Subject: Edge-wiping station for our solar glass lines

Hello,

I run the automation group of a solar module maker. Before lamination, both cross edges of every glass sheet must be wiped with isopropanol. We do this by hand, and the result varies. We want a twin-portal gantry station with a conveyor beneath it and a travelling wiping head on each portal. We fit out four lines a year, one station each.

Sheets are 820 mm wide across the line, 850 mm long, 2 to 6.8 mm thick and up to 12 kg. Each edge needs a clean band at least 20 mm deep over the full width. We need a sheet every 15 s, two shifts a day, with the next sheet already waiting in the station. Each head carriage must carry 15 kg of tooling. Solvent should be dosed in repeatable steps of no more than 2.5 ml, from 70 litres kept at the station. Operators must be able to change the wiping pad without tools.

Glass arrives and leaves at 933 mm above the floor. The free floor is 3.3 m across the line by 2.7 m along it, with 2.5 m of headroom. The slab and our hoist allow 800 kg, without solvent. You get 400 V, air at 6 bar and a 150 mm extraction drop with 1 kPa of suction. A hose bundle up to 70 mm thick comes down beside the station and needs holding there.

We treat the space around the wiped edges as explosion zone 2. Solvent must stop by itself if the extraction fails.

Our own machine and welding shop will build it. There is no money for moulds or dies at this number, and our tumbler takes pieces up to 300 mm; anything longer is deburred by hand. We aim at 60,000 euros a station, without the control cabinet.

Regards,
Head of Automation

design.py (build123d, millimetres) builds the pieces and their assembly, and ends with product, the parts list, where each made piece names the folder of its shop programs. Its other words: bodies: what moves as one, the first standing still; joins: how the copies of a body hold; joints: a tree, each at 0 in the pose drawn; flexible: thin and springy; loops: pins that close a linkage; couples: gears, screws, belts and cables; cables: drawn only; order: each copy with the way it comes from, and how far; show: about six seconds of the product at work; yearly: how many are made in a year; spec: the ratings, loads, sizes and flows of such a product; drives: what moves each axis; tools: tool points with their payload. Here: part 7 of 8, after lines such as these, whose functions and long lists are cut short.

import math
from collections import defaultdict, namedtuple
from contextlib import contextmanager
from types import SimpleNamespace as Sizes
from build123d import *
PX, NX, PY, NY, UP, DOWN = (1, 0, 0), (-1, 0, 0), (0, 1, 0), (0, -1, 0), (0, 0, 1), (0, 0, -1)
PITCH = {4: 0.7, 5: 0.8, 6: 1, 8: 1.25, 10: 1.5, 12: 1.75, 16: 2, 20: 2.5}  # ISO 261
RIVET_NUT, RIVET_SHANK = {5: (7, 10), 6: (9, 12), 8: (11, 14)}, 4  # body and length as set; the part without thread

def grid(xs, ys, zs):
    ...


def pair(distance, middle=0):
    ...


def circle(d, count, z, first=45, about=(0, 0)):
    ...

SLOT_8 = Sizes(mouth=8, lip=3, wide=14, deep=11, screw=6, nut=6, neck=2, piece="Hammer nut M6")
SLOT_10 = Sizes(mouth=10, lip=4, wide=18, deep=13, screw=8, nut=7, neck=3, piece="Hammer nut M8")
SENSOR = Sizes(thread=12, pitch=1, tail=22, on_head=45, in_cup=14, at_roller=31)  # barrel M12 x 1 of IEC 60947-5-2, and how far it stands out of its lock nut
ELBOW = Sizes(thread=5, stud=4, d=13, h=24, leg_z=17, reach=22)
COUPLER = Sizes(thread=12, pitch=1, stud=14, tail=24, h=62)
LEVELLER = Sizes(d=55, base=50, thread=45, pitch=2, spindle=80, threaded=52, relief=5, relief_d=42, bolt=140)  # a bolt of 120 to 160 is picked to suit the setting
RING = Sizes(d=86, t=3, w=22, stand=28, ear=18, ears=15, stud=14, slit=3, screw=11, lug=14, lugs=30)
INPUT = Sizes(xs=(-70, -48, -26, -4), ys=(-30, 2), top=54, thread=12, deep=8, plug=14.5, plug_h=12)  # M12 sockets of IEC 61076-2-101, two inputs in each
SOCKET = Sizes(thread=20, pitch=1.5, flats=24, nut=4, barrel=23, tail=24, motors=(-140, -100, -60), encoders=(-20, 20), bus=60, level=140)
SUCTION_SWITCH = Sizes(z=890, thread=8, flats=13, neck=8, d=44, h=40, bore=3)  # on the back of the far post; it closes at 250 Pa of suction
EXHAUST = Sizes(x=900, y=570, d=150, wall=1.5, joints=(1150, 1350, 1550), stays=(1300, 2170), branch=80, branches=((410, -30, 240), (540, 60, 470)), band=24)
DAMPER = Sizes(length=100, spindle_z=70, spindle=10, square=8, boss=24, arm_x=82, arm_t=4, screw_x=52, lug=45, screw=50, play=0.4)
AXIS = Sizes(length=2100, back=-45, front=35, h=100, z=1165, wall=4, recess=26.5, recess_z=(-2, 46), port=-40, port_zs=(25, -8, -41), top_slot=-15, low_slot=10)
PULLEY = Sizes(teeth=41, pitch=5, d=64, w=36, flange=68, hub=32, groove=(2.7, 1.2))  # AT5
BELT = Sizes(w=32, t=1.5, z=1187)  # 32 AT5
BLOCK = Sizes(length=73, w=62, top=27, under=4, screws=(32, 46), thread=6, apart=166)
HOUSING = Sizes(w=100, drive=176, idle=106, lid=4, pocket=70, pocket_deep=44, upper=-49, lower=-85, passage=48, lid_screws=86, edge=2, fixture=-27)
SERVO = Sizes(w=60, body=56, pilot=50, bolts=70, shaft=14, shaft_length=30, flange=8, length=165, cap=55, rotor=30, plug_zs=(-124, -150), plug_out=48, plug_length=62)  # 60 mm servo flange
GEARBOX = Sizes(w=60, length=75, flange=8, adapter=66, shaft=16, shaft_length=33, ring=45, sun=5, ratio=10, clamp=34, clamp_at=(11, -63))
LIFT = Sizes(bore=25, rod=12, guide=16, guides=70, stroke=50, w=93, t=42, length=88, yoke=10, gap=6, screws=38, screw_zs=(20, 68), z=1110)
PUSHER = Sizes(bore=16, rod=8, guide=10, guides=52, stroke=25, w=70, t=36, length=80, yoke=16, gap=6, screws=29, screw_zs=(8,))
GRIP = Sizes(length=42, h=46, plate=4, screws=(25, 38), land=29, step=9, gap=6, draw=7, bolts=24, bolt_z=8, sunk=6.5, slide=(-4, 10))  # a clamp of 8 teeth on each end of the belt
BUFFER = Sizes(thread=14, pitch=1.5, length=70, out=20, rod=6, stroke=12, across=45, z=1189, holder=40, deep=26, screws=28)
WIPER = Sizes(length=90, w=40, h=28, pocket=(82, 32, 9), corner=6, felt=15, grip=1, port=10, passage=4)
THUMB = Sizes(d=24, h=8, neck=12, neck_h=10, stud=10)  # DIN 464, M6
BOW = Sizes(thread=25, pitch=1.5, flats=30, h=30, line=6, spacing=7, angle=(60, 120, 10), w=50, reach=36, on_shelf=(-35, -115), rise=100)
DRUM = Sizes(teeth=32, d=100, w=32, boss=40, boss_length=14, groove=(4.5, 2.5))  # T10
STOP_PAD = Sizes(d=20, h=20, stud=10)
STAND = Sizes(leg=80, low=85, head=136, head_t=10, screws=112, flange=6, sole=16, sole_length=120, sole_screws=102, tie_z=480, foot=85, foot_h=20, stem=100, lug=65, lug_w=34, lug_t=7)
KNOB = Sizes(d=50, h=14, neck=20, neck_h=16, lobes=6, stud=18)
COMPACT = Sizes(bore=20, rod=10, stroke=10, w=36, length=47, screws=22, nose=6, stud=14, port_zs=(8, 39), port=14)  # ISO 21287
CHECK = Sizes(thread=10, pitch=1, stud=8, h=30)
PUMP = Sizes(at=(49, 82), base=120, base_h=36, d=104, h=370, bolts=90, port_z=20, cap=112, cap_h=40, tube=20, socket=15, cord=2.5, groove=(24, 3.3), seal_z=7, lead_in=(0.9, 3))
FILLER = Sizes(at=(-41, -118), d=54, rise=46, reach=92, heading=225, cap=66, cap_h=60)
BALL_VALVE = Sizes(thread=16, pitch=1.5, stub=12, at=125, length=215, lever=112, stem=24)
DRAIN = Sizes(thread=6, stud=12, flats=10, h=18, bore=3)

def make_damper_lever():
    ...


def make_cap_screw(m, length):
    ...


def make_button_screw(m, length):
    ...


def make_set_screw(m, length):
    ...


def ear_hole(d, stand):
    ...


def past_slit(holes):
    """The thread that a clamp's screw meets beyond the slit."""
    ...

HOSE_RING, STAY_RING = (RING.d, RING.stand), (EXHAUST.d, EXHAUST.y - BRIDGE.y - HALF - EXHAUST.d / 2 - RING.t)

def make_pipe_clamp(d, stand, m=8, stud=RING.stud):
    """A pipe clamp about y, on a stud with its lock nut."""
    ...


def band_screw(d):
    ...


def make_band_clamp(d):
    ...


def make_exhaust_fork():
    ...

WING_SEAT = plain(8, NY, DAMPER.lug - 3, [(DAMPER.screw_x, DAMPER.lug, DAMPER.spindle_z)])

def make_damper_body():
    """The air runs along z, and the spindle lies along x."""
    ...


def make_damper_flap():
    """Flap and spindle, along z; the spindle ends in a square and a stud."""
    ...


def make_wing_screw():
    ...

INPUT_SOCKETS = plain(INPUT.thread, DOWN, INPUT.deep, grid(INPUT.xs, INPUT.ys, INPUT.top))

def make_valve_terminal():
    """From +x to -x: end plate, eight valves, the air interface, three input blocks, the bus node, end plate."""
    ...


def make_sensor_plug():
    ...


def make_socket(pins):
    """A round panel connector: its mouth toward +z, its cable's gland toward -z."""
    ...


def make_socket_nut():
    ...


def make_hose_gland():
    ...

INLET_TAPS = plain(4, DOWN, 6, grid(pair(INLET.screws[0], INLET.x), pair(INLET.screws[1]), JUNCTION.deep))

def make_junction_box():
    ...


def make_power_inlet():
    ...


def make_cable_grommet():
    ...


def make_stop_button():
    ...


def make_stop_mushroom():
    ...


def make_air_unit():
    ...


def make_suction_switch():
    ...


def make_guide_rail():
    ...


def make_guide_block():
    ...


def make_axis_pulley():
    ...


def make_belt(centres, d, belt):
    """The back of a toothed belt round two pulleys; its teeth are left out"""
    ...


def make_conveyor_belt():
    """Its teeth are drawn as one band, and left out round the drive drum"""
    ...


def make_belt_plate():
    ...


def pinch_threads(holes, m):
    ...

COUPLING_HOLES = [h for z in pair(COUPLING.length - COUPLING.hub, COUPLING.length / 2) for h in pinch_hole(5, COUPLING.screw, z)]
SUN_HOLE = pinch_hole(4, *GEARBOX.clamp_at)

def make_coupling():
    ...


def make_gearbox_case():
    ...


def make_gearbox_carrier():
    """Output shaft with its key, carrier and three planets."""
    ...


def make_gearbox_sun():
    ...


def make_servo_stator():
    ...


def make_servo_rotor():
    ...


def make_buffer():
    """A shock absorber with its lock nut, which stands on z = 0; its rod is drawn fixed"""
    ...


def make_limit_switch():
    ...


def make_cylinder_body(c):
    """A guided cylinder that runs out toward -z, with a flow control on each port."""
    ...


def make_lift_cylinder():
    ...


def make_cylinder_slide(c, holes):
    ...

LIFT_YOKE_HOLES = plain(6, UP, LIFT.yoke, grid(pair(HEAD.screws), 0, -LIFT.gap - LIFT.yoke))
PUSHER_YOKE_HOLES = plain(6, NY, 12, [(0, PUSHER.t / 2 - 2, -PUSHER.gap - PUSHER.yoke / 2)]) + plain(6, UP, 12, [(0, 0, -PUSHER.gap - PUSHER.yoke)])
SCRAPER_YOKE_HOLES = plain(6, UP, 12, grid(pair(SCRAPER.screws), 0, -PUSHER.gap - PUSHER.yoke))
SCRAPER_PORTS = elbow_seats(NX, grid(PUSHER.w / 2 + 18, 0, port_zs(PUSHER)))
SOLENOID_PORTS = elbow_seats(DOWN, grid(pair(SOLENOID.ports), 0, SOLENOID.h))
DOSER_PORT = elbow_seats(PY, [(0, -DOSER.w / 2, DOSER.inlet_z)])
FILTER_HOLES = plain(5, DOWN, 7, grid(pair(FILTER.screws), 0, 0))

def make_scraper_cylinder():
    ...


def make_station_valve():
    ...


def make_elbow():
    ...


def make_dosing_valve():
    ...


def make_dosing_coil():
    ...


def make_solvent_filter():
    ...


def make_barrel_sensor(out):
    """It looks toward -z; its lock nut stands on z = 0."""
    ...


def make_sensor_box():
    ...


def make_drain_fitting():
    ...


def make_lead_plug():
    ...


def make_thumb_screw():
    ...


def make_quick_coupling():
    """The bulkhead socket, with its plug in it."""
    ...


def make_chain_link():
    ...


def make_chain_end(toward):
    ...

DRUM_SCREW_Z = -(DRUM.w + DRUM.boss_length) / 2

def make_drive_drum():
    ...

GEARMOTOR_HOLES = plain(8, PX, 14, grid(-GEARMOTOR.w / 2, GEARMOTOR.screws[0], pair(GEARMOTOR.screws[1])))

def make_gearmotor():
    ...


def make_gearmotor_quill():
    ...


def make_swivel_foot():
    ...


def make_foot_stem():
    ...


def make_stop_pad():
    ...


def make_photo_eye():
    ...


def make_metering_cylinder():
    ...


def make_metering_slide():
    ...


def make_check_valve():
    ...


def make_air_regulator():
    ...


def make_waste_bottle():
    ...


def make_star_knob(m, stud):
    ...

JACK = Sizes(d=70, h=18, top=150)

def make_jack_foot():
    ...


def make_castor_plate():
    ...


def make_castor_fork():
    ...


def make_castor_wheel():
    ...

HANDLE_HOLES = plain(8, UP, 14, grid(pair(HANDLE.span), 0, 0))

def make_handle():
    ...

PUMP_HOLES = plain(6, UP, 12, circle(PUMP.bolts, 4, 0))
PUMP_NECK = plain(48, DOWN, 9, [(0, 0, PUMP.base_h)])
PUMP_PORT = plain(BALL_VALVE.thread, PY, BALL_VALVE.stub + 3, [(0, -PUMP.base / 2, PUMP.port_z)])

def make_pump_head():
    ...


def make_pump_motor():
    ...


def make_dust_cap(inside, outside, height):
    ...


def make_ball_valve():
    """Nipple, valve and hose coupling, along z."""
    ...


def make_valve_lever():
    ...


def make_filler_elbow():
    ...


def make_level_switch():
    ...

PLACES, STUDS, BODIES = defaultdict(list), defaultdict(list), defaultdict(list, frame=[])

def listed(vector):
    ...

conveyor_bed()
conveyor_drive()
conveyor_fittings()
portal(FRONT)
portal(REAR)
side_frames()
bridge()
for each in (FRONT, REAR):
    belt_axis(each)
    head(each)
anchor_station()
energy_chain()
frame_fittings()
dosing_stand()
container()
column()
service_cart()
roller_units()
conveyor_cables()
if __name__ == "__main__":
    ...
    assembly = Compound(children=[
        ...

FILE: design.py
        *[place * piece for piece in [make_pipe_clamp(*STAY_RING)] for place in PLACES["Pipe stay"]],  # Pipe stay
        *[place * piece for piece in [make_band_clamp(EXHAUST.d)] for place in PLACES["Band clamp"]],  # Band clamp
        *[place * piece for piece in [make_band_clamp(EXHAUST.branch)] for place in PLACES["Branch clamp"]],  # Branch clamp
        *[place * piece for piece in [make_exhaust_fork()] for place in PLACES["Exhaust fork"]],  # Exhaust fork
        *[place * piece for piece in [make_damper_body()] for place in PLACES["Damper body"]],  # Damper body
        *[place * piece for piece in [make_damper_flap()] for place in PLACES["Damper flap"]],  # Damper flap
        *[place * piece for piece in [make_wing_screw()] for place in PLACES["Wing screw"]],  # Wing screw
        *[place * piece for piece in [make_damper_lever()] for place in PLACES["Damper lever"]],  # Damper lever
        *[place * piece for piece in [make_valve_terminal()] for place in PLACES["Valve terminal"]],  # Valve terminal
        *[place * piece for piece in [make_sensor_plug()] for place in PLACES["Sensor plug"]],  # Sensor plug
        *[place * piece for piece in [make_junction_box()] for place in PLACES["Junction box"]],  # Junction box
        *[place * piece for piece in [make_power_inlet()] for place in PLACES["Power inlet"]],  # Power inlet
        *[place * piece for piece in [make_socket(4)] for place in PLACES["Motor socket"]],  # Motor socket
        *[place * piece for piece in [make_socket(9)] for place in PLACES["Encoder socket"]],  # Encoder socket
        *[place * piece for piece in [make_socket(6)] for place in PLACES["Bus socket"]],  # Bus socket
        *[place * piece for piece in [make_socket(2)] for place in PLACES["Level socket"]],  # Level socket
        *[place * piece for piece in [make_socket_nut()] for place in PLACES["Socket nut"]],  # Socket nut
        *[place * piece for piece in [make_hose_gland()] for place in PLACES["Hose gland"]],  # Hose gland
        *[place * piece for piece in [make_cable_grommet()] for place in PLACES["Cable grommet"]],  # Cable grommet
        *[place * piece for piece in [make_stop_button()] for place in PLACES["Stop button"]],  # Stop button
        *[place * piece for piece in [make_stop_mushroom()] for place in PLACES["Stop mushroom"]],  # Stop mushroom
        *[place * piece for piece in [make_air_unit()] for place in PLACES["Air unit"]],  # Air unit
        *[place * piece for piece in [make_suction_switch()] for place in PLACES["Suction switch"]],  # Suction switch
        *[place * piece for piece in [make_guide_rail()] for place in PLACES["Guide rail"]],  # Guide rail
        *[place * piece for piece in [make_guide_block()] for place in PLACES["Guide block"]],  # Guide block
        *[place * piece for piece in [make_axis_pulley()] for place in PLACES["Axis pulley"]],  # Axis pulley
        *[place * piece for piece in [make_belt(AXIS.length + HOUSING.w, PULLEY.d, BELT)] for place in PLACES["Axis belt"]],  # Axis belt
        *[place * piece for piece in [make_belt_plate()] for place in PLACES["Belt plate"]],  # Belt plate
        *[place * piece for piece in [make_coupling()] for place in PLACES["Coupling"]],  # Coupling
        *[place * piece for piece in [make_gearbox_case()] for place in PLACES["Gearbox case"]],  # Gearbox case
        *[place * piece for piece in [make_gearbox_carrier()] for place in PLACES["Gearbox carrier"]],  # Gearbox carrier
        *[place * piece for piece in [make_gearbox_sun()] for place in PLACES["Gearbox sun"]],  # Gearbox sun
        *[place * piece for piece in [make_servo_stator()] for place in PLACES["Servo stator"]],  # Servo stator
        *[place * piece for piece in [make_servo_rotor()] for place in PLACES["Servo rotor"]],  # Servo rotor
        *[place * piece for piece in [make_buffer()] for place in PLACES["Buffer"]],  # Buffer
        *[place * piece for piece in [make_limit_switch()] for place in PLACES["Limit switch"]],  # Limit switch
        *[place * piece for piece in [make_lift_cylinder()] for place in PLACES["Lift cylinder"]],  # Lift cylinder
        *[place * piece for piece in [make_cylinder_slide(LIFT, LIFT_YOKE_HOLES)] for place in PLACES["Lift slide"]],  # Lift slide
        *[place * piece for piece in [make_cylinder_body(PUSHER)] for place in PLACES["Pusher cylinder"]],  # Pusher cylinder
        *[place * piece for piece in [make_cylinder_slide(PUSHER, PUSHER_YOKE_HOLES)] for place in PLACES["Pusher slide"]],  # Pusher slide
        *[place * piece for piece in [make_scraper_cylinder()] for place in PLACES["Scraper cylinder"]],  # Scraper cylinder
        *[place * piece for piece in [make_cylinder_slide(PUSHER, SCRAPER_YOKE_HOLES)] for place in PLACES["Scraper slide"]],  # Scraper slide
        *[place * piece for piece in [make_station_valve()] for place in PLACES["Station valve"]],  # Station valve
        *[place * piece for piece in [make_waste_bottle()] for place in PLACES["Waste bottle"]],  # Waste bottle
        *[place * piece for piece in [make_dosing_valve()] for place in PLACES["Dosing valve"]],  # Dosing valve
        *[place * piece for piece in [make_dosing_coil()] for place in PLACES["Dosing coil"]],  # Dosing coil
        *[place * piece for piece in [make_solvent_filter()] for place in PLACES["Solvent filter"]],  # Solvent filter
        *[place * piece for piece in [make_elbow()] for place in PLACES["Solvent elbow"]],  # Solvent elbow
        *[place * piece for piece in [make_drain_fitting()] for place in PLACES["Drain fitting"]],  # Drain fitting
        *[place * piece for piece in [make_elbow()] for place in PLACES["Air elbow"]],  # Air elbow
        *[place * piece for piece in [make_quick_coupling()] for place in PLACES["Quick coupling"]],  # Quick coupling
        *[place * piece for piece in [make_quick_coupling()] for place in PLACES["Head connector"]],  # Head connector
        *[place * piece for piece in [make_thumb_screw()] for place in PLACES["Thumb screw"]],  # Thumb screw
        *[place * piece for piece in [make_barrel_sensor(SENSOR.at_roller)] for place in PLACES["Pulse sensor"]],  # Pulse sensor
        *[place * piece for piece in [make_barrel_sensor(SENSOR.in_cup)] for place in PLACES["Drop sensor"]],  # Drop sensor
        *[place * piece for piece in [make_barrel_sensor(SENSOR.on_head)] for place in PLACES["Head sensor"]],  # Head sensor
        *[place * piece for piece in [make_sensor_box()] for place in PLACES["Sensor box"]],  # Sensor box
        *[place * piece for piece in [make_lead_plug()] for place in PLACES["Lead plug"]],  # Lead plug
        *[place * piece for piece in [make_chain_link()] for place in PLACES["Chain link"]],  # Chain link
        *[place * piece for piece in [make_chain_end(-1)] for place in PLACES["Chain fixed end"]],  # Chain fixed end

        *[place * piece for piece in [make_chain_end(1)] for place in PLACES["Chain moving end"]],  # Chain moving end
        *[place * piece for piece in [make_drive_drum()] for place in PLACES["Drive drum"]],  # Drive drum
        *[place * piece for piece in [make_conveyor_belt()] for place in PLACES["Conveyor belt"]],  # Conveyor belt
        *[place * piece for piece in [make_gearmotor()] for place in PLACES["Gearmotor"]],  # Gearmotor
        *[place * piece for piece in [make_gearmotor_quill()] for place in PLACES["Gearmotor quill"]],  # Gearmotor quill
        *[place * piece for piece in [make_swivel_foot()] for place in PLACES["Swivel foot"]],  # Swivel foot
        *[place * piece for piece in [make_foot_stem()] for place in PLACES["Foot stem"]],  # Foot stem
        *[place * piece for piece in [make_stop_pad()] for place in PLACES["Stop pad"]],  # Stop pad
        *[place * piece for piece in [make_photo_eye()] for place in PLACES["Photo eye"]],  # Photo eye
        *[place * piece for piece in [make_metering_cylinder()] for place in PLACES["Metering cylinder"]],  # Metering cylinder
        *[place * piece for piece in [make_metering_slide()] for place in PLACES["Metering slide"]],  # Metering slide
        *[place * piece for piece in [make_check_valve()] for place in PLACES["Inlet check valve"]],  # Inlet check valve
        *[place * piece for piece in [make_check_valve()] for place in PLACES["Outlet check valve"]],  # Outlet check valve
        *[place * piece for piece in [make_air_regulator()] for place in PLACES["Air regulator"]],  # Air regulator
        *[place * piece for piece in [make_star_knob(8, KNOB.stud)] for place in PLACES["Star knob"]],  # Star knob
        *[place * piece for piece in [make_jack_foot()] for place in PLACES["Jack foot"]],  # Jack foot
        *[place * piece for piece in [make_star_knob(12, 0)] for place in PLACES["Jack knob"]],  # Jack knob
        *[place * piece for piece in [make_castor_plate()] for place in PLACES["Castor plate"]],  # Castor plate
        *[place * piece for piece in [make_castor_fork()] for place in PLACES["Castor fork"]],  # Castor fork
        *[place * piece for piece in [make_castor_wheel()] for place in PLACES["Castor wheel"]],  # Castor wheel
        *[place * piece for piece in [make_handle()] for place in PLACES["Handle"]],  # Handle
        *[place * piece for piece in [make_pump_head()] for place in PLACES["Pump head"]],  # Pump head
        *[place * piece for piece in [make_pump_motor()] for place in PLACES["Pump motor"]],  # Pump motor
        *[place * piece for piece in [make_dust_cap(PUMP.d, PUMP.cap, PUMP.cap_h)] for place in PLACES["Pump cap"]],  # Pump cap
        *[place * piece for piece in [make_dust_cap(FILLER.d, FILLER.cap, FILLER.cap_h)] for place in PLACES["Filler cap"]],  # Filler cap
        *[place * piece for piece in [make_filler_elbow()] for place in PLACES["Filler elbow"]],  # Filler elbow
        *[place * piece for piece in [make_ball_valve()] for place in PLACES["Ball valve"]],  # Ball valve
        *[place * piece for piece in [make_valve_lever()] for place in PLACES["Valve lever"]],  # Valve lever
        *[place * piece for piece in [make_level_switch()] for place in PLACES["Level switch"]],  # Level switch
        *[place * piece for piece in [make_button_screw(4, 12)] for place in PLACES["Button screw M4x12"]],  # Button screw M4x12
        *[place * piece for piece in [make_button_screw(5, 10)] for place in PLACES["Button screw M5x10"]],  # Button screw M5x10
        *[place * piece for piece in [make_button_screw(5, 12)] for place in PLACES["Button screw M5x12"]],  # Button screw M5x12
        *[place * piece for piece in [make_button_screw(5, 16)] for place in PLACES["Button screw M5x16"]],  # Button screw M5x16
        *[place * piece for piece in [make_cap_screw(4, 16)] for place in PLACES["Cap screw M4x16"]],  # Cap screw M4x16
        *[place * piece for piece in [make_cap_screw(4, 20)] for place in PLACES["Cap screw M4x20"]],  # Cap screw M4x20
        *[place * piece for piece in [make_cap_screw(4, 25)] for place in PLACES["Cap screw M4x25"]],  # Cap screw M4x25
        *[place * piece for piece in [make_cap_screw(4, 35)] for place in PLACES["Cap screw M4x35"]],  # Cap screw M4x35
        *[place * piece for piece in [make_cap_screw(4, 55)] for place in PLACES["Cap screw M4x55"]],  # Cap screw M4x55
        *[place * piece for piece in [make_cap_screw(5, 16)] for place in PLACES["Cap screw M5x16"]],  # Cap screw M5x16
        *[place * piece for piece in [make_cap_screw(5, 20)] for place in PLACES["Cap screw M5x20"]],  # Cap screw M5x20
        *[place * piece for piece in [make_cap_screw(5, 30)] for place in PLACES["Cap screw M5x30"]],  # Cap screw M5x30
        *[place * piece for piece in [make_cap_screw(5, 50)] for place in PLACES["Cap screw M5x50"]],  # Cap screw M5x50
        *[place * piece for piece in [make_cap_screw(5, 110)] for place in PLACES["Cap screw M5x110"]],  # Cap screw M5x110
        *[place * piece for piece in [make_cap_screw(6, 12)] for place in PLACES["Cap screw M6x12"]],  # Cap screw M6x12
        *[place * piece for piece in [make_cap_screw(6, 16)] for place in PLACES["Cap screw M6x16"]],  # Cap screw M6x16
        *[place * piece for piece in [make_cap_screw(6, 20)] for place in PLACES["Cap screw M6x20"]],  # Cap screw M6x20
        *[place * piece for piece in [make_cap_screw(6, 25)] for place in PLACES["Cap screw M6x25"]],  # Cap screw M6x25
        *[place * piece for piece in [make_cap_screw(6, 30)] for place in PLACES["Cap screw M6x30"]],  # Cap screw M6x30
        *[place * piece for piece in [make_cap_screw(6, 40)] for place in PLACES["Cap screw M6x40"]],  # Cap screw M6x40
        *[place * piece for piece in [make_cap_screw(6, 45)] for place in PLACES["Cap screw M6x45"]],  # Cap screw M6x45
        *[place * piece for piece in [make_cap_screw(6, 50)] for place in PLACES["Cap screw M6x50"]],  # Cap screw M6x50
        *[place * piece for piece in [make_cap_screw(6, 60)] for place in PLACES["Cap screw M6x60"]],  # Cap screw M6x60
        *[place * piece for piece in [make_cap_screw(6, 70)] for place in PLACES["Cap screw M6x70"]],  # Cap screw M6x70
        *[place * piece for piece in [make_cap_screw(6, 90)] for place in PLACES["Cap screw M6x90"]],  # Cap screw M6x90
        *[place * piece for piece in [make_cap_screw(6, 110)] for place in PLACES["Cap screw M6x110"]],  # Cap screw M6x110
        *[place * piece for piece in [make_cap_screw(8, 12)] for place in PLACES["Cap screw M8x12"]],  # Cap screw M8x12
        *[place * piece for piece in [make_cap_screw(8, 16)] for place in PLACES["Cap screw M8x16"]],  # Cap screw M8x16
        *[place * piece for piece in [make_cap_screw(8, 20)] for place in PLACES["Cap screw M8x20"]],  # Cap screw M8x20
        *[place * piece for piece in [make_cap_screw(8, 25)] for place in PLACES["Cap screw M8x25"]],  # Cap screw M8x25
        *[place * piece for piece in [make_cap_screw(8, 40)] for place in PLACES["Cap screw M8x40"]],  # Cap screw M8x40
        *[place * piece for piece in [make_cap_screw(8, 60)] for place in PLACES["Cap screw M8x60"]],  # Cap screw M8x60
        *[place * piece for piece in [make_cap_screw(8, 70)] for place in PLACES["Cap screw M8x70"]],  # Cap screw M8x70
        *[place * piece for piece in [make_cap_screw(8, 90)] for place in PLACES["Cap screw M8x90"]],  # Cap screw M8x90
        *[place * piece for piece in [make_cap_screw(10, 30)] for place in PLACES["Cap screw M10x30"]],  # Cap screw M10x30
        *[place * piece for piece in [make_cap_screw(12, 25)] for place in PLACES["Cap screw M12x25"]],  # Cap screw M12x25
        *[place * piece for piece in [make_set_screw(6, 10)] for place in PLACES["Set screw M6x10"]],  # Set screw M6x10
    ])

# ======================================================================== Product

STEEL, SHEET, STAINLESS, TURNING = "mild steel S235", "steel DC01", "stainless steel 304", "free-cutting steel 11SMnPb30"
C45, ALU, EXTRUDED = "steel C45", "aluminium 6061-T6", "aluminium 6063-T6"
POM, PE, PVC, ABS, NYLON, FELT, FOAM = "acetal (POM)", "HDPE", "PVC", "ABS", "PA12", "felt", "foam"
GREY, MID_GREY, DARK_GREY, PALE, BLACK_PAINT = "#c3c7c6 paint", "#85888c paint", "#504c4c paint", "#b9babb paint", "#26262b paint"
ANODISED, BRIGHT, ZINC, BARE, RUBBER, WHITE_FELT = "aluminium", "stainless steel", "zinc steel", "steel", "black rubber", "white felt"
BLACK, WHITE, CREAM, GREEN, BLUE = "black plastic", "white plastic", "#e2d08e plastic", "#0f9468 plastic", "#2673c4 plastic"
DUCT_GREY, SKY, RED = "#aeb3b3 plastic", "#45b0dc plastic", "#c8352c plastic"
SERVO_UNIT = "AC servo motor 60 mm, 230 V 400 W, 1.27 N m, 3000 rpm, with multi-turn encoder"
GEARBOX_UNIT = "planetary gearbox 60 mm, 10:1, 35 N m peak, with clamping input hub and keyed output shaft"
GEARMOTOR_UNIT = "three-phase motor 400 V 370 W, Ex ec IIB T3, with worm gearbox 25:1, hollow shaft 20"
LIFT_UNIT = "guided pneumatic cylinder 25 x 50 with flow controls, a reverse-flow regulator in the upper port, a check valve piloted from ahead of it, and two reed switches II 3G T4"
PUSHER_UNIT = "guided pneumatic cylinder 16 x 25 with flow controls and two reed switches II 3G T4"
SCRAPER_UNIT = "guided pneumatic cylinder 16 x 25 with M5 ports, flow controls and two reed switches II 3G T4"
CHAIN_UNIT = "energy chain 66 x 35, pitch 56, with end brackets"
PUMP_UNIT = "air-driven solvent pump 1:1, 6 bar"
METERING_UNIT = "compact pneumatic cylinder ISO 21287 20 x 10, with rod thread M8, push-in fittings and a reed switch II 3G T4"
DAMPER_UNIT = "throttle damper for duct pipe 80"
DOSER_UNIT = "solenoid dosing valve 24 V 2 W, Ex mb IIB T4, M10 x 1"
CASTOR_UNIT = "swivel plate castor 80"


def thread(male, d, at, along, length, pitch=0):
    return {"male": male, "d": d, "pitch": pitch or PITCH[d], "from": listed(at), "to": listed(Vector(at) + Vector(along) * length)}


def threads_in(holes, pitch=0):
    return [thread(False, h.d, h.at, h.along, h.depth, pitch) for h in holes]


SOCKET_THREAD = [thread(True, SOCKET.thread, (0, 0, 0), DOWN, SOCKET.tail / 2, SOCKET.pitch)]

product = {
    "name": "Twin-portal gantry edge-wiping station for solar glass",
    "yearly": 4,
    "pieces": {
        "Floor pad": {"folder": "floor_pad", "material": STEEL, "finish": GREY},
        "Leveller base": {"folder": "leveller_base", "material": TURNING, "finish": ZINC, "threads": [thread(False, LEVELLER.thread, (0, 0, 0), UP, LEVELLER.base, LEVELLER.pitch)]},
        "Leveller spindle": {"folder": "leveller_spindle", "material": TURNING, "finish": ZINC, "threads": [thread(True, LEVELLER.thread, (0, 0, 0), UP, LEVELLER.threaded, LEVELLER.pitch)]},
        "Foot plate": {"folder": "foot_plate", "material": STEEL, "finish": GREY},
        "Leg": {"folder": "leg", "material": STEEL, "finish": GREY},
        "Duct leg": {"folder": "duct_leg", "material": STEEL, "finish": GREY},
        "Front beam": {"folder": "front_beam", "material": STEEL, "finish": GREY},
        "Rear beam": {"folder": "rear_beam", "material": STEEL, "finish": GREY},
        "Axis seat": {"folder": "axis_seat", "material": STEEL, "finish": GREY},
        "Leg flange": {"folder": "leg_flange", "material": STEEL, "finish": GREY},
        "Post flange": {"folder": "post_flange", "material": STEEL, "finish": GREY},
        "Flange shim": {"folder": "flange_shim", "material": STEEL, "finish": ZINC},
        "Stop block": {"folder": "stop_block", "material": STEEL, "finish": GREY},
        "Cable duct": {"folder": "cable_duct", "material": PVC, "finish": DUCT_GREY},
        "Cable duct lid": {"folder": "cable_duct_lid", "material": PVC, "finish": DUCT_GREY},
        "Short duct": {"folder": "short_duct", "material": PVC, "finish": DUCT_GREY},
        "Short duct lid": {"folder": "short_duct_lid", "material": PVC, "finish": DUCT_GREY},
        "Leg duct": {"folder": "leg_duct", "material": PVC, "finish": DUCT_GREY},
        "Leg duct lid": {"folder": "leg_duct_lid", "material": PVC, "finish": DUCT_GREY},
        "Near rail": {"folder": "near_rail", "material": STEEL, "finish": GREY},
        "Far rail": {"folder": "far_rail", "material": STEEL, "finish": GREY},
        "Side post": {"folder": "side_post", "material": STEEL, "finish": GREY},
        "Valve plate": {"folder": "valve_plate", "material": ALU, "finish": ANODISED},
        "Socket shelf": {"folder": "socket_shelf", "material": STAINLESS, "finish": BRIGHT},
        "Bridge seat": {"folder": "bridge_seat", "material": STEEL, "finish": GREY},
        "Bridge foot": {"folder": "bridge_foot", "material": STEEL, "finish": GREY},
        "Adjuster block": {"folder": "adjuster_block", "material": STEEL, "finish": GREY},
        "Bridge post": {"folder": "bridge_post", "material": STEEL, "finish": GREY},
        "Suction post": {"folder": "suction_post", "material": STEEL, "finish": GREY},
        "Bridge beam": {"folder": "bridge_beam", "material": STEEL, "finish": GREY},
        "Bridge gusset": {"folder": "bridge_gusset", "material": STEEL, "finish": GREY},
        "Mast": {"folder": "mast", "material": STEEL, "finish": GREY},
        "Mast gusset": {"folder": "mast_gusset", "material": STEEL, "finish": GREY},
        "Duct hanger": {"folder": "duct_hanger", "material": STEEL, "finish": GREY},
        "Suction hood": {"folder": "suction_hood", "material": SHEET, "finish": BLACK_PAINT},
        "Suction bar": {"folder": "suction_bar", "material": STEEL, "finish": BLACK_PAINT},
        "Hood floor": {"folder": "hood_floor", "material": SHEET, "finish": BLACK_PAINT},
        "Suction tab": {"folder": "suction_tab", "material": STEEL, "finish": BLACK_PAINT},
        "Hood spigot": {"folder": "hood_spigot", "material": STEEL, "finish": BLACK_PAINT},
        "Hose spigot": {"folder": "hose_spigot", "material": STEEL, "finish": BLACK_PAINT},
        "Trough spigot": {"folder": "hose_spigot", "material": STEEL, "finish": GREY},
        "Bridge spigot": {"folder": "hose_spigot", "material": STEEL, "finish": GREY},
        "Suction trough": {"folder": "suction_trough", "material": STEEL, "finish": GREY},
        "Trough foot": {"folder": "trough_foot", "material": STEEL, "finish": GREY},
        "Backing rod": {"folder": "backing_rod", "material": POM, "finish": WHITE},
        "Exhaust pipe": {"folder": "exhaust_pipe", "material": STAINLESS, "finish": BRIGHT},
        "Damper arm": {"folder": "damper_arm", "material": STAINLESS, "finish": BRIGHT},
        "Axis profile": {"folder": "axis_profile", "material": EXTRUDED, "finish": ANODISED},
        "Axis clamp": {"folder": "axis_clamp", "material": ALU, "finish": ANODISED},
        "Front drive housing": {"folder": "front_drive_housing", "material": ALU, "finish": PALE},
        "Rear drive housing": {"folder": "rear_drive_housing", "material": ALU, "finish": PALE},
        "Return housing": {"folder": "return_housing", "material": ALU, "finish": PALE},
        "Housing lid": {"folder": "housing_lid", "material": ALU, "finish": ANODISED},
        "Belt cap": {"folder": "belt_cap", "material": ABS, "finish": BLUE},
        "Bearing spacer": {"folder": "bearing_spacer", "material": ALU, "finish": ANODISED},
        "Drive shaft": {"folder": "drive_shaft", "material": C45, "finish": BARE},
        "Return shaft": {"folder": "return_shaft", "material": C45, "finish": BARE},
        "Carriage plate": {"folder": "carriage_plate", "material": ALU, "finish": ANODISED},
        "Buffer holder": {"folder": "buffer_holder", "material": ALU, "finish": ANODISED},
        "Belt block": {"folder": "belt_block", "material": ALU, "finish": ANODISED},
        "Head bar": {"folder": "head_bar", "material": ALU, "finish": ANODISED},
        "Head pillar": {"folder": "head_pillar", "material": STAINLESS, "finish": BRIGHT},
        "Probe rod": {"folder": "probe_rod", "material": STAINLESS, "finish": BRIGHT},
        "Probe block": {"folder": "probe_block", "material": ALU, "finish": ANODISED},
        "Filter arm": {"folder": "filter_arm", "material": ALU, "finish": ANODISED},
        "Wiper block": {"folder": "wiper_block", "material": ALU, "finish": ANODISED},
        "Felt pad": {"folder": "felt_pad", "material": FELT, "finish": WHITE_FELT},
        "Head upright": {"folder": "head_upright", "material": ALU, "finish": ANODISED},
        "Chain arm": {"folder": "chain_arm", "material": ALU, "finish": ANODISED},
        "Hose holder": {"folder": "hose_holder", "material": ALU, "finish": ANODISED},
        "Coupling bracket": {"folder": "coupling_bracket", "material": ALU, "finish": ANODISED},
        "Chain tray": {"folder": "chain_tray", "material": SHEET, "finish": BLACK_PAINT},
        "Tray bracket": {"folder": "tray_bracket", "material": STEEL, "finish": BLACK_PAINT},
        "Tray lug": {"folder": "tray_lug", "material": STEEL, "finish": BLACK_PAINT},
        "Tray arm": {"folder": "tray_arm", "material": STEEL, "finish": BLACK_PAINT},
        "Conveyor beam": {"folder": "conveyor_beam", "material": EXTRUDED, "finish": ANODISED},
        "Belt guide": {"folder": "belt_guide", "material": PE, "finish": GREEN},
        "First guide": {"folder": "first_guide", "material": PE, "finish": GREEN},
        "Middle guide": {"folder": "middle_guide", "material": PE, "finish": GREEN},
        "Last guide": {"folder": "last_guide", "material": PE, "finish": GREEN},
        "Guide link": {"folder": "guide_link", "material": POM, "finish": BLACK},
        "Link cheek": {"folder": "link_cheek", "material": ALU, "finish": BLACK_PAINT},
        "Crossmember": {"folder": "crossmember", "material": EXTRUDED, "finish": ANODISED},
        "Centre rail": {"folder": "centre_rail", "material": EXTRUDED, "finish": ANODISED},
        "Drive cheek": {"folder": "drive_cheek", "material": ALU, "finish": ANODISED},
        "Idler cheek": {"folder": "idler_cheek", "material": ALU, "finish": ANODISED},
        "Bearing hub": {"folder": "bearing_hub", "material": ALU, "finish": ANODISED},
        "Conveyor shaft": {"folder": "conveyor_shaft", "material": C45, "finish": BARE},
        "Idler drum": {"folder": "idler_drum", "material": ALU, "finish": ANODISED},
        "Idler axle": {"folder": "idler_axle", "material": C45, "finish": BARE},
        "Torque arm": {"folder": "torque_arm", "material": ALU, "finish": ANODISED},
        "Shaft guard": {"folder": "shaft_guard", "material": STAINLESS, "finish": BRIGHT},
        "Nip guard": {"folder": "nip_guard", "material": ALU, "finish": ANODISED},
        "Stand leg": {"folder": "stand_leg", "material": STEEL, "finish": GREY},
        "Stand tie": {"folder": "stand_tie", "material": STEEL, "finish": GREY},
        "Stand head": {"folder": "stand_head", "material": STEEL, "finish": GREY},
        "Stand flange": {"folder": "stand_flange", "material": STEEL, "finish": GREY},
        "Stand sole": {"folder": "stand_sole", "material": STEEL, "finish": GREY},
        "Pusher foot": {"folder": "pusher_foot", "material": ALU, "finish": ANODISED},
        "Pusher heel": {"folder": "pusher_heel", "material": ALU, "finish": ANODISED},
        "Pusher saddle": {"folder": "pusher_saddle", "material": ALU, "finish": ANODISED},
        "Pusher plate": {"folder": "pusher_plate", "material": ALU, "finish": ANODISED},
        "Glass pad": {"folder": "glass_pad", "material": POM, "finish": WHITE},
        "Datum bracket": {"folder": "datum_bracket", "material": ALU, "finish": ANODISED},
        "Datum block": {"folder": "datum_block", "material": POM, "finish": WHITE},
        "Dosing seat": {"folder": "dosing_seat", "material": STEEL, "finish": GREY},
        "Dosing foot": {"folder": "dosing_foot", "material": STEEL, "finish": GREY},
        "Dosing post": {"folder": "dosing_post", "material": STEEL, "finish": GREY},
        "Dosing beam": {"folder": "dosing_beam", "material": STEEL, "finish": GREY},
        "Pump shelf": {"folder": "pump_shelf", "material": ALU, "finish": ANODISED},
        "Pump cover": {"folder": "pump_cover", "material": SHEET, "finish": BLACK_PAINT},
        "Pump bracket": {"folder": "pump_bracket", "material": ALU, "finish": ANODISED},
        "Metering yoke": {"folder": "metering_yoke", "material": ALU, "finish": ANODISED},
        "Metering body": {"folder": "metering_body", "material": ALU, "finish": DARK_GREY},
        "Seal plate": {"folder": "seal_plate", "material": STAINLESS, "finish": BRIGHT},
        "Plunger": {"folder": "plunger", "material": STAINLESS, "finish": BRIGHT},
        "Rod foot": {"folder": "rod_foot", "material": ALU, "finish": ANODISED},
        "Hose rod": {"folder": "hose_rod", "material": ALU, "finish": ANODISED},
        "Cross clamp": {"folder": "cross_clamp", "material": ALU, "finish": ANODISED},
        "Hose arm": {"folder": "hose_arm", "material": STAINLESS, "finish": BRIGHT},
        "Arm head": {"folder": "arm_head", "material": ALU, "finish": ANODISED},
        "Guide tube": {"folder": "guide_tube", "material": STAINLESS, "finish": BRIGHT},
        "Tank wall": {"folder": "tank_wall", "material": STAINLESS, "finish": BRIGHT},
        "Tank floor": {"folder": "tank_floor", "material": STAINLESS, "finish": BRIGHT},
        "Tank rim": {"folder": "tank_rim", "material": STAINLESS, "finish": BRIGHT},
        "Tank bar": {"folder": "tank_bar", "material": STAINLESS, "finish": BRIGHT},
        "Tank lid": {"folder": "tank_lid", "material": STAINLESS, "finish": BRIGHT},
        "Lid gasket": {"folder": "lid_gasket", "material": FOAM, "finish": RUBBER},
        "Suction tube": {"folder": "suction_tube", "material": STAINLESS, "finish": BRIGHT},
        "Column base": {"folder": "column_base", "material": STEEL, "finish": GREY},
        "Column": {"folder": "column", "material": STEEL, "finish": GREY},
        "Column gusset": {"folder": "column_gusset", "material": STEEL, "finish": GREY},
        "Column cap": {"folder": "column_cap", "material": STEEL, "finish": GREY},
        "Column pad": {"folder": "column_pad", "material": STEEL, "finish": GREY},
        "Holder block": {"folder": "holder_block", "material": ALU, "finish": ANODISED},
        "Column rail": {"folder": "column_rail", "material": EXTRUDED, "finish": ANODISED},
        "Holder plate": {"folder": "holder_plate", "material": ALU, "finish": ANODISED},
        "Trumpet saddle": {"folder": "trumpet_saddle", "material": NYLON, "finish": BLACK},
        "Trumpet cap": {"folder": "trumpet_cap", "material": NYLON, "finish": BLACK},
        "Hose trumpet": {"folder": "hose_trumpet", "material": NYLON, "finish": BLACK},
        "Hose peg": {"folder": "hose_peg", "material": POM, "finish": BLACK},
        "Cart deck": {"folder": "cart_deck", "material": STEEL, "finish": GREY},
        "Cart post": {"folder": "cart_post", "material": STEEL, "finish": GREY},
        "Cart arm": {"folder": "cart_arm", "material": STEEL, "finish": GREY},
        "Cart riser": {"folder": "cart_riser", "material": POM, "finish": BLACK},
        "Pedestal foot": {"folder": "pedestal_foot", "material": STEEL, "finish": GREY},
        "Pedestal": {"folder": "pedestal", "material": STEEL, "finish": GREY},
        "Pedestal top": {"folder": "pedestal_top", "material": STEEL, "finish": GREY},
        "Dock bar": {"folder": "dock_bar", "material": STEEL, "finish": GREY},
        "Station base": {"folder": "station_base", "material": ALU, "finish": BLACK_PAINT},
        "Drip cup": {"folder": "drip_cup", "material": POM, "finish": BLACK},
        "Cup lid": {"folder": "cup_lid", "material": ALU, "finish": ANODISED},
        "Splash cheek": {"folder": "splash_cheek", "material": POM, "finish": WHITE},
        "Scraper": {"folder": "scraper", "material": ALU, "finish": ANODISED},
        "Scraper post": {"folder": "scraper_post", "material": ALU, "finish": ANODISED},
        "Station cover": {"folder": "station_cover", "material": SHEET, "finish": DARK_GREY},
        "Drip pan": {"folder": "drip_pan", "material": POM, "finish": BLACK},
        "Roller post": {"folder": "roller_post", "material": STEEL, "finish": MID_GREY},
        "Roller foot": {"folder": "roller_foot", "material": STEEL, "finish": MID_GREY},
        "Roller arm": {"folder": "roller_arm", "material": ALU, "finish": DARK_GREY},
        "Roller housing": {"folder": "roller_housing", "material": SHEET, "finish": MID_GREY},
        "Tall roller housing": {"folder": "tall_roller_housing", "material": SHEET, "finish": MID_GREY},
        "Roller block": {"folder": "roller_block", "material": POM, "finish": WHITE},
        "Sensor holder": {"folder": "sensor_holder", "material": POM, "finish": WHITE},
        "Pulse wheel": {"folder": "pulse_wheel", "material": STEEL, "finish": ZINC},
        "Roller wheel": {"folder": "roller_wheel", "material": POM, "finish": CREAM},
        "Anchor stud": {"bought": "ROD M12x50"},
        "Peg stud": {"bought": "ROD M12x40"},
        "Support grip": {"bought": "woven support grip with one eye, lace-up, for bundles of 63 to 76, safe load 100 kg", "finish": BRIGHT, "material": "stainless steel 304", "grams": 450},
        "Leveller bolt": {"bought": "ISO4017 M20x140"},
        "Washer M20": {"bought": "ISO7089 M20"},
        "Washer M10": {"bought": "ISO7089 M10"},
        "Washer M8": {"bought": "ISO7089 M8"},
        "Wide washer M8": {"bought": "wide washer ISO 7093 8.4", "finish": ZINC, "material": "steel", "grams": 6},
        "Washer M6": {"bought": "ISO7089 M6"},
        "Heavy washer M6": {"bought": "heavy washer DIN 7349 6.4", "finish": ZINC, "material": "steel", "grams": 5},
        "Lock nut M6": {"bought": "ISO7040 M6"},
        "O ring": {"bought": "ORING 20x2.5", "finish": RUBBER, "material": "rubber FKM", "grams": 1},
        "Plunger seal": {"bought": "ORING 16x2.5", "finish": RUBBER, "material": "rubber FKM", "grams": 0.5},
        "Roller sleeve": {"bought": "spacer sleeve 12 x 8.4 x 40", "finish": ZINC, "material": "steel", "grams": 18},
        "Earth stud": {"bought": "earth weld stud M6 with two nuts and a ring lug", "finish": BRIGHT, "material": "stainless steel 304", "grams": 9},
        "Rivet nut M5": {"bought": "knurled blind rivet nut M5, thin head", "finish": ZINC, "material": "steel", "grams": 1.3, "threads": [thread(False, 5, (0, 0, -RIVET_SHANK), DOWN, RIVET_NUT[5][1] - RIVET_SHANK)]},
        "Rivet nut M6": {"bought": "knurled blind rivet nut M6, thin head", "finish": ZINC, "material": "steel", "grams": 3, "threads": [thread(False, 6, (0, 0, -RIVET_SHANK), DOWN, RIVET_NUT[6][1] - RIVET_SHANK)]},
        "Rivet nut M8": {"bought": "knurled blind rivet nut M8, thin head", "finish": ZINC, "material": "steel", "grams": 4.5, "threads": [thread(False, 8, (0, 0, -RIVET_SHANK), DOWN, RIVET_NUT[8][1] - RIVET_SHANK)]},
        "Nut M12": {"bought": "ISO4032 M12"},
        "Nut M16": {"bought": "ISO4032 M16"},
        "Bearing inner ring": {"bought": "BEARING 6305"},
        "Bearing outer ring": {"bought": "BEARING 6305"},
        "Drum bearing inner ring": {"bought": "BEARING 6003"},
        "Drum bearing outer ring": {"bought": "BEARING 6003"},
        "Hammer nut M6": {"bought": "hammer nut M6, slot 8", "finish": ZINC, "material": "steel", "grams": 4, "threads": [thread(False, 6, (0, 0, -SLOT_8.neck), UP, SLOT_8.neck + SLOT_8.nut)]},
        "Hammer nut M8": {"bought": "hammer nut M8, slot 10", "finish": ZINC, "material": "steel", "grams": 7, "threads": [thread(False, 8, (0, 0, -SLOT_10.neck), UP, SLOT_10.neck + SLOT_10.nut)]},
        "Wide hammer nut M6": {"bought": "hammer nut M6, slot 10", "finish": ZINC, "material": "steel", "grams": 8, "threads": [thread(False, 6, (0, 0, -SLOT_10.neck), UP, SLOT_10.neck + SLOT_10.nut)]},
        "Key": {"bought": "parallel key DIN 6885 A 6 x 6 x 25", "finish": BARE, "material": "steel", "grams": 7},
        "Stub key": {"bought": "parallel key DIN 6885 A 5 x 5 x 22", "finish": BARE, "material": "steel", "grams": 4},
        "End washer": {"bought": "shaft end washer 28 x 5.5 x 2", "finish": ZINC, "material": "steel", "grams": 9},
        "Bore circlip": {"bought": "circlip DIN 472 62 x 2", "finish": "blackened steel", "material": "spring steel", "grams": 11, "flexible": True},
        "Tube plug": {"bought": "ribbed tube plug 100 x 60", "finish": BLACK, "material": "LDPE", "grams": 38},
        "Bar plug": {"bought": "ribbed tube plug 100 x 30", "finish": BLACK, "material": "LDPE", "grams": 22},
        "Trough plug": {"bought": "ribbed tube plug 60 x 40", "finish": BLACK, "material": "LDPE", "grams": 17},
        "Duct cap": {"bought": "trunking end cap 100 x 55", "finish": BLACK, "material": "LDPE", "grams": 45},
        "Narrow duct cap": {"bought": "trunking end cap 60 x 60 with a cable outlet", "finish": BLACK, "material": "LDPE", "grams": 30},
        "Duct grommet": {"bought": "blind grommet for a 25 hole", "finish": RUBBER, "material": "rubber", "grams": 9},
        "Earth bar": {"bought": "earth terminal bar, 10 ways", "finish": "blackened steel", "material": "brass", "grams": 300},
        "Hose clamp": {"bought": "pipe clamp 86 on an M8 stud", "finish": ZINC, "material": "steel", "grams": 190, "threads": [thread(True, 8, (0, 0, 0), DOWN, RING.stud), *threads_in(past_slit(ear_hole(*HOSE_RING)))]},
        "Bundle clamp": {"bought": "pipe clamp 86 on an M6 stud", "finish": ZINC, "material": "steel", "grams": 180, "threads": [thread(True, 6, (0, 0, 0), DOWN, 9), *threads_in(past_slit(ear_hole(*HOSE_RING)))]},
        "Pipe stay": {"bought": "pipe clamp 150 on an M8 stud", "finish": ZINC, "material": "steel", "grams": 300, "threads": [thread(True, 8, (0, 0, 0), DOWN, RING.stud), *threads_in(past_slit(ear_hole(*STAY_RING)))]},
        "Band clamp": {"bought": "band clamp for duct pipe 150", "finish": ZINC, "material": "steel", "grams": 220, "threads": threads_in(past_slit(band_screw(EXHAUST.d)))},
        "Branch clamp": {"bought": "band clamp for duct pipe 80", "finish": ZINC, "material": "steel", "grams": 130, "threads": threads_in(past_slit(band_screw(EXHAUST.branch)))},
        "Exhaust fork": {"bought": "duct fork 150 / 80 / 80", "finish": BRIGHT, "material": "stainless steel 304", "grams": 4600},
        "Damper body": {"bought": DAMPER_UNIT, "finish": BRIGHT, "material": "stainless steel 304", "grams": 520, "threads": threads_in(WING_SEAT)},
        "Damper flap": {"bought": DAMPER_UNIT, "finish": BRIGHT, "material": "stainless steel 304", "grams": 130, "threads": [thread(True, 6, (0, 0, DAMPER.arm_x + DAMPER.arm_t), UP, 11.7)]},
        "Wing screw": {"bought": "wing screw DIN 316 M8 x 50", "finish": "blackened steel", "material": "steel", "grams": 38, "threads": [thread(True, 8, (0, 0, 0), DOWN, DAMPER.screw)]},
        "Damper lever": {"folder": "damper_lever", "material": POM, "finish": BLUE},
        "Valve terminal": {"bought": "valve terminal 24 V 15 W: seven 5/2 valves, the last with a pressure regulator, one 2 x 3/2, bus node and 16 inputs", "finish": "#c9ccd0 plastic", "material": "aluminium", "grams": 2600, "threads": threads_in(INPUT_SOCKETS, 1)},
        "Sensor plug": {"bought": "sensor cable plug M12, 4 poles, A-coded", "finish": BLACK, "material": "TPU", "grams": 8, "threads": [thread(True, INPUT.thread, (0, 0, 0), DOWN, INPUT.deep - 1, 1)]},
        "Junction box": {"bought": "junction box 260 x 90 x 70, 24 V: terminal block, bus coupler with 32 inputs and 4 outputs, 20 glands M12", "finish": GREY, "material": "aluminium", "grams": 1100, "threads": threads_in(INLET_TAPS)},
        "Power inlet": {"bought": "24 V power inlet: heavy-duty connector 10 B, 10 contacts of 16 A and earth", "finish": MID_GREY, "material": "aluminium", "grams": 200},
        "Motor socket": {"bought": "motor power inlet: screened panel connector M23, 630 V 20 A, 3 contacts and earth", "finish": ZINC, "material": "brass", "grams": 70, "threads": SOCKET_THREAD},
        "Encoder socket": {"bought": "encoder inlet: screened panel connector M23, 5 V, 9 contacts", "finish": ZINC, "material": "brass", "grams": 65, "threads": SOCKET_THREAD},
        "Bus socket": {"bought": "bus inlet: screened panel connector M23, 6 contacts", "finish": ZINC, "material": "brass", "grams": 65, "threads": SOCKET_THREAD},
        "Level socket": {"bought": "sensor power inlet: panel connector M23 for an intrinsically safe circuit, 24 V, 2 contacts", "finish": BLUE, "material": "brass", "grams": 60, "threads": SOCKET_THREAD},
        "Socket nut": {"bought": "toothed lock nut M20 x 1.5", "finish": ZINC, "material": "brass", "grams": 6, "threads": [thread(False, SOCKET.thread, (0, 0, 0), UP, SOCKET.nut, SOCKET.pitch)]},
        "Hose gland": {"bought": "cable gland M25 x 1.5 with an insert for four lines of 6", "finish": BLACK, "material": "PA6", "grams": 20, "threads": [thread(True, BOW.thread, (0, 0, 0), DOWN, BOW.angle[2], BOW.pitch)]},
        "Cable grommet": {"bought": "rubber grommet for a 25 hole, bore 19", "finish": RUBBER, "material": "rubber", "grams": 3},
        "Stop button": {"bought": "emergency stop button in its box, two channels, 24 V", "finish": "yellow plastic", "material": "PC", "grams": 170},
        "Stop mushroom": {"bought": "emergency stop button in its box, two channels, 24 V", "finish": RED, "material": "PC", "grams": 20},
        "Air unit": {"bought": "air service unit G1/4: lockable valve, filter-regulator, pressure switch and dump valve 24 V, two outlets", "finish": DUCT_GREY, "material": "aluminium", "grams": 700},
        "Suction switch": {"bought": "vacuum pressure sensor 24 V with a switching output, 100 to 1000 Pa, Ex mb IIB T4, on a hollow M8 stud", "finish": DUCT_GREY, "material": "PBT-GF30", "grams": 60, "threads": [thread(True, SUCTION_SWITCH.thread, (0, 0, 0), DOWN, RING.stud)]},
        "Guide rail": {"bought": "wide profile rail guide, size 27, with two ball blocks", "finish": "blackened steel", "material": "steel", "grams": 9900},
        "Guide block": {"bought": "wide profile rail guide, size 27, with two ball blocks", "finish": BARE, "material": "steel", "grams": 350, "threads": [thread(False, 6, at, NY, BLOCK.thread) for at in grid(pair(BLOCK.screws[0]), BLOCK.top, pair(BLOCK.screws[1]))]},
        "Axis pulley": {"bought": "timing pulley AT5, 41 teeth, bore 20 H7 with keyway", "finish": ANODISED, "material": "aluminium", "grams": 280},
        "Axis belt": {"bought": "timing belt 32 AT5, steel cord", "finish": RUBBER, "material": "TPU", "grams": 480},
        "Belt plate": {"bought": "toothed clamp plate for a 32 AT5 belt", "finish": ZINC, "material": "steel", "grams": 58, "threads": [thread(False, 4, at, DOWN, GRIP.plate) for at in grid(*map(pair, GRIP.screws), 0)]},
        "Coupling": {"bought": "jaw coupling 40 x 50 with clamping hubs, bores 16 with keyways, hard spider, 26 N m, 52 peak", "finish": ANODISED, "material": "aluminium", "grams": 140, "threads": threads_in(pinch_threads(COUPLING_HOLES, 5))},
        "Gearbox case": {"bought": GEARBOX_UNIT, "finish": "#3c3d42 paint", "material": "steel", "grams": 650, "threads": [thread(False, 5, at, UP, 10) for at in circle(SERVO.bolts, 4, -GEARBOX.length)]},
        "Gearbox carrier": {"bought": GEARBOX_UNIT, "finish": BARE, "material": "steel", "grams": 270},
        "Gearbox sun": {"bought": GEARBOX_UNIT, "finish": BARE, "material": "steel", "grams": 90, "threads": threads_in(pinch_threads(SUN_HOLE, 4))},
        "Servo stator": {"bought": SERVO_UNIT, "finish": "#303136 paint", "material": "aluminium", "grams": 1300},
        "Servo rotor": {"bought": SERVO_UNIT, "finish": BARE, "material": "steel", "grams": 450},
        "Buffer": {"bought": "hydraulic shock absorber M14 x 1.5 with lock nut, stroke 12, 30 J", "finish": "blackened steel", "material": "steel", "grams": 70, "threads": [thread(True, BUFFER.thread, (0, 0, 0), DOWN, BUFFER.length - BUFFER.out, BUFFER.pitch)]},
        "Limit switch": {"bought": "inductive proximity sensor 24 V, II 3G T4, flat, range 5", "finish": DUCT_GREY, "material": "PBT-GF30", "grams": 20},
        "Lift cylinder": {"bought": LIFT_UNIT, "finish": ANODISED, "material": "aluminium", "grams": 750},
        "Lift slide": {"bought": LIFT_UNIT, "finish": BARE, "material": "steel", "grams": 620, "threads": threads_in(LIFT_YOKE_HOLES)},
        "Pusher cylinder": {"bought": PUSHER_UNIT, "finish": ANODISED, "material": "aluminium", "grams": 420, "threads": [thread(False, 5, at, DOWN, 10) for at in grid(pair(PUSHER.screws), 0, PUSHER.length)]},
        "Pusher slide": {"bought": PUSHER_UNIT, "finish": "blackened steel", "material": "steel", "grams": 300, "threads": threads_in(PUSHER_YOKE_HOLES)},
        "Scraper cylinder": {"bought": SCRAPER_UNIT, "finish": ANODISED, "material": "aluminium", "grams": 420, "threads": [thread(False, 5, at, DOWN, 10) for at in grid(pair(PUSHER.screws), 0, PUSHER.length)] + threads_in(SCRAPER_PORTS)},
        "Scraper slide": {"bought": SCRAPER_UNIT, "finish": "blackened steel", "material": "steel", "grams": 300, "threads": threads_in(SCRAPER_YOKE_HOLES)},
        "Station valve": {"bought": "5/2 solenoid valve 24 V 1 W, Ex mb IIB T4, ports M5", "finish": BLACK_PAINT, "material": "aluminium", "grams": 70, "threads": threads_in(SOLENOID_PORTS)},
        "Waste bottle": {"bought": "conductive solvent bottle, 1 litre", "finish": BLACK, "material": "HDPE", "grams": 85},
        "Dosing valve": {"bought": DOSER_UNIT, "finish": BRIGHT, "material": "stainless steel 304", "grams": 110, "threads": [thread(True, 10, (0, 0, 0), DOWN, WIPER.port - 2, 1), *threads_in(DOSER_PORT)]},
        "Dosing coil": {"bought": DOSER_UNIT, "finish": BLACK, "material": "PBT-GF30", "grams": 55},
        "Solvent filter": {"bought": "miniature in-line solvent filter, 40 micron, with two push-in fittings for tube 6", "finish": BARE, "material": "stainless steel 316", "grams": 240, "threads": threads_in(FILTER_HOLES)},
        "Solvent elbow": {"bought": "stainless push-in elbow M5 for tube 6", "finish": BRIGHT, "material": "stainless steel 316", "grams": 18, "threads": [thread(True, ELBOW.thread, (0, 0, 0), DOWN, ELBOW.stud)]},
        "Drain fitting": {"bought": "stainless push-in fitting M6 x 12 for tube 6", "finish": BRIGHT, "material": "stainless steel 316", "grams": 9, "threads": [thread(True, DRAIN.thread, (0, 0, 0), DOWN, DRAIN.stud)]},
        "Air elbow": {"bought": "push-in elbow M5 for tube 4", "finish": SKY, "material": "PBT-GF30", "grams": 7, "threads": [thread(True, ELBOW.thread, (0, 0, 0), DOWN, ELBOW.stud)]},
        "Quick coupling": {"bought": "bulkhead quick coupling M12 x 1 with its plug, for tube 6", "finish": "chrome", "material": "stainless steel 316", "grams": 85, "threads": [thread(True, COUPLER.thread, (0, 0, 0), DOWN, COUPLER.stud, COUPLER.pitch)]},
        "Head connector": {"bought": "bulkhead connector M12 with its plug and locking clip, 8 poles, 24 V, II 3G T4", "finish": "chrome", "material": "brass", "grams": 50, "threads": [thread(True, COUPLER.thread, (0, 0, 0), DOWN, COUPLER.stud, COUPLER.pitch)]},
        "Thumb screw": {"bought": "knurled thumb screw DIN 464 M6 x 10", "finish": "blackened steel", "material": "steel", "grams": 30, "threads": [thread(True, 6, (0, 0, 0), DOWN, THUMB.stud)]},
        "Pulse sensor": {"bought": "inductive proximity sensor 24 V, II 3G T4, M12 x 1, range 4, with lock nut", "finish": "chrome", "material": "brass", "grams": 25, "threads": [thread(True, SENSOR.thread, (0, 0, 0), DOWN, SENSOR.at_roller, SENSOR.pitch)]},
        "Drop sensor": {"bought": "through-beam photoelectric sensor head 24 V, Ex ma IIB T4, M12 x 1, with lock nut", "finish": ZINC, "material": "brass", "grams": 18, "threads": [thread(True, SENSOR.thread, (0, 0, 0), DOWN, SENSOR.in_cup, SENSOR.pitch)]},
        "Head sensor": {"bought": "diffuse photoelectric sensor 24 V, II 3G T4, M12 x 1, with lock nut", "finish": "chrome", "material": "brass", "grams": 30, "threads": [thread(True, SENSOR.thread, (0, 0, 0), DOWN, SENSOR.on_head, SENSOR.pitch)]},
        "Sensor box": {"bought": "distribution box 24 V, II 3G T4, with four M8 plugs and locking clips", "finish": DUCT_GREY, "material": "PBT-GF30", "grams": 55},
        "Lead plug": {"bought": "cable plug M12 with locking clip, 4 poles, A-coded, II 3G T4", "finish": BLACK, "material": "PA6", "grams": 10},
        "Chain link": {"bought": CHAIN_UNIT, "finish": BLACK, "material": "PA6-GF30", "grams": 36},
        "Chain fixed end": {"bought": CHAIN_UNIT, "finish": BLACK, "material": "PA6-GF30", "grams": 22},
        "Chain moving end": {"bought": CHAIN_UNIT, "finish": BLACK, "material": "PA6-GF30", "grams": 22},
        "Drive drum": {"bought": "timing pulley T10, 32 teeth, bore 20 H7 with keyway", "finish": ANODISED, "material": "aluminium", "grams": 660, "threads": [thread(False, 6, (-DRUM.boss / 2, 0, DRUM_SCREW_Z), PX, 10)]},
        "Conveyor belt": {"bought": "timing belt 25 T10, 4620 long, with a pin joint and an antistatic polyamide facing", "finish": "#e6dcc0 rubber", "material": "TPU", "grams": 520},
        "Gearmotor": {"bought": GEARMOTOR_UNIT, "finish": BLACK_PAINT, "material": "aluminium", "grams": 8200, "threads": threads_in(GEARMOTOR_HOLES)},
        "Gearmotor quill": {"bought": GEARMOTOR_UNIT, "finish": BARE, "material": "steel", "grams": 750},
        "Swivel foot": {"bought": "swivel levelling foot 85 with anchor lug, M16 x 100", "finish": BLACK, "material": "PA6-GF30", "grams": 100},
        "Foot stem": {"bought": "swivel levelling foot 85 with anchor lug, M16 x 100", "finish": ZINC, "material": "steel", "grams": 210, "threads": [thread(True, 16, (0, 0, STAND.stem), DOWN, STAND.stem - 12)]},
        "Stop pad": {"bought": "polyurethane rubber buffer 20 x 20, 70 Shore A, with an M6 stud", "finish": "#e2d08e rubber", "material": "rubber", "grams": 12, "threads": [thread(True, 6, (0, 0, 0), DOWN, STOP_PAD.stud)]},
        "Photo eye": {"bought": "diffuse photoelectric sensor 24 V, II 3G T4, on its foot", "finish": BLUE, "material": "ABS", "grams": 50},

        "Metering cylinder": {"bought": METERING_UNIT, "finish": ANODISED, "material": "aluminium", "grams": 120},
        "Metering slide": {"bought": METERING_UNIT, "finish": BARE, "material": "steel", "grams": 35, "threads": [thread(True, 8, (0, 0, -COMPACT.nose), DOWN, COMPACT.stud)]},
        "Inlet check valve": {"bought": "check valve M10 x 1 for tube 6, flow toward the thread, opens at 0.2 bar", "finish": BRIGHT, "material": "stainless steel 316", "grams": 28, "threads": [thread(True, CHECK.thread, (0, 0, 0), DOWN, CHECK.stud, CHECK.pitch)]},
        "Outlet check valve": {"bought": "check valve M10 x 1 for tube 6, flow from the thread, opens at 3 bar", "finish": BRIGHT, "material": "stainless steel 316", "grams": 28, "threads": [thread(True, CHECK.thread, (0, 0, 0), DOWN, CHECK.stud, CHECK.pitch)]},
        "Air regulator": {"bought": "miniature relieving air regulator, 0.5 to 4 bar, on an M8 stud", "finish": ANODISED, "material": "aluminium", "grams": 140, "threads": [thread(True, 8, (0, 0, 0), DOWN, RING.stud)]},
        "Star knob": {"bought": "star knob 50 with an M8 stud", "finish": BLACK, "material": "PA6", "grams": 40, "threads": [thread(True, 8, (0, 0, 0), DOWN, KNOB.stud)]},
        "Jack foot": {"bought": "floor jack M12 with star knob", "finish": "blackened steel", "material": "steel", "grams": 300, "threads": [thread(True, 12, (0, 0, JACK.top), DOWN, JACK.top - JACK.h)]},
        "Jack knob": {"bought": "floor jack M12 with star knob", "finish": "#d8502c plastic", "material": "PA6", "grams": 35},
        "Castor plate": {"bought": CASTOR_UNIT, "finish": ZINC, "material": "steel", "grams": 140},
        "Castor fork": {"bought": CASTOR_UNIT, "finish": ZINC, "material": "steel", "grams": 170},
        "Castor wheel": {"bought": CASTOR_UNIT, "finish": DUCT_GREY, "material": "PA6", "grams": 100},
        "Handle": {"bought": "bridge handle 132 with M8 brass bushes", "finish": BLACK, "material": "PA6-GF30", "grams": 95, "threads": threads_in(HANDLE_HOLES)},
        "Pump head": {"bought": PUMP_UNIT, "finish": BRIGHT, "material": "stainless steel 316", "grams": 1900, "threads": threads_in(PUMP_HOLES) + threads_in(PUMP_PORT + PUMP_NECK, BALL_VALVE.pitch)},
        "Pump motor": {"bought": PUMP_UNIT, "finish": BLACK_PAINT, "material": "aluminium", "grams": 3200, "threads": [thread(True, h.d, h.at, h.along, h.depth - 1, BALL_VALVE.pitch) for h in PUMP_NECK]},
        "Pump cap": {"bought": "vented cap 104", "finish": SKY, "material": "LDPE", "grams": 70},
        "Filler cap": {"bought": "vented cap 54", "finish": SKY, "material": "LDPE", "grams": 60},
        "Filler elbow": {"bought": "welding elbow 54 x 2", "finish": BRIGHT, "material": "stainless steel 304", "grams": 340},
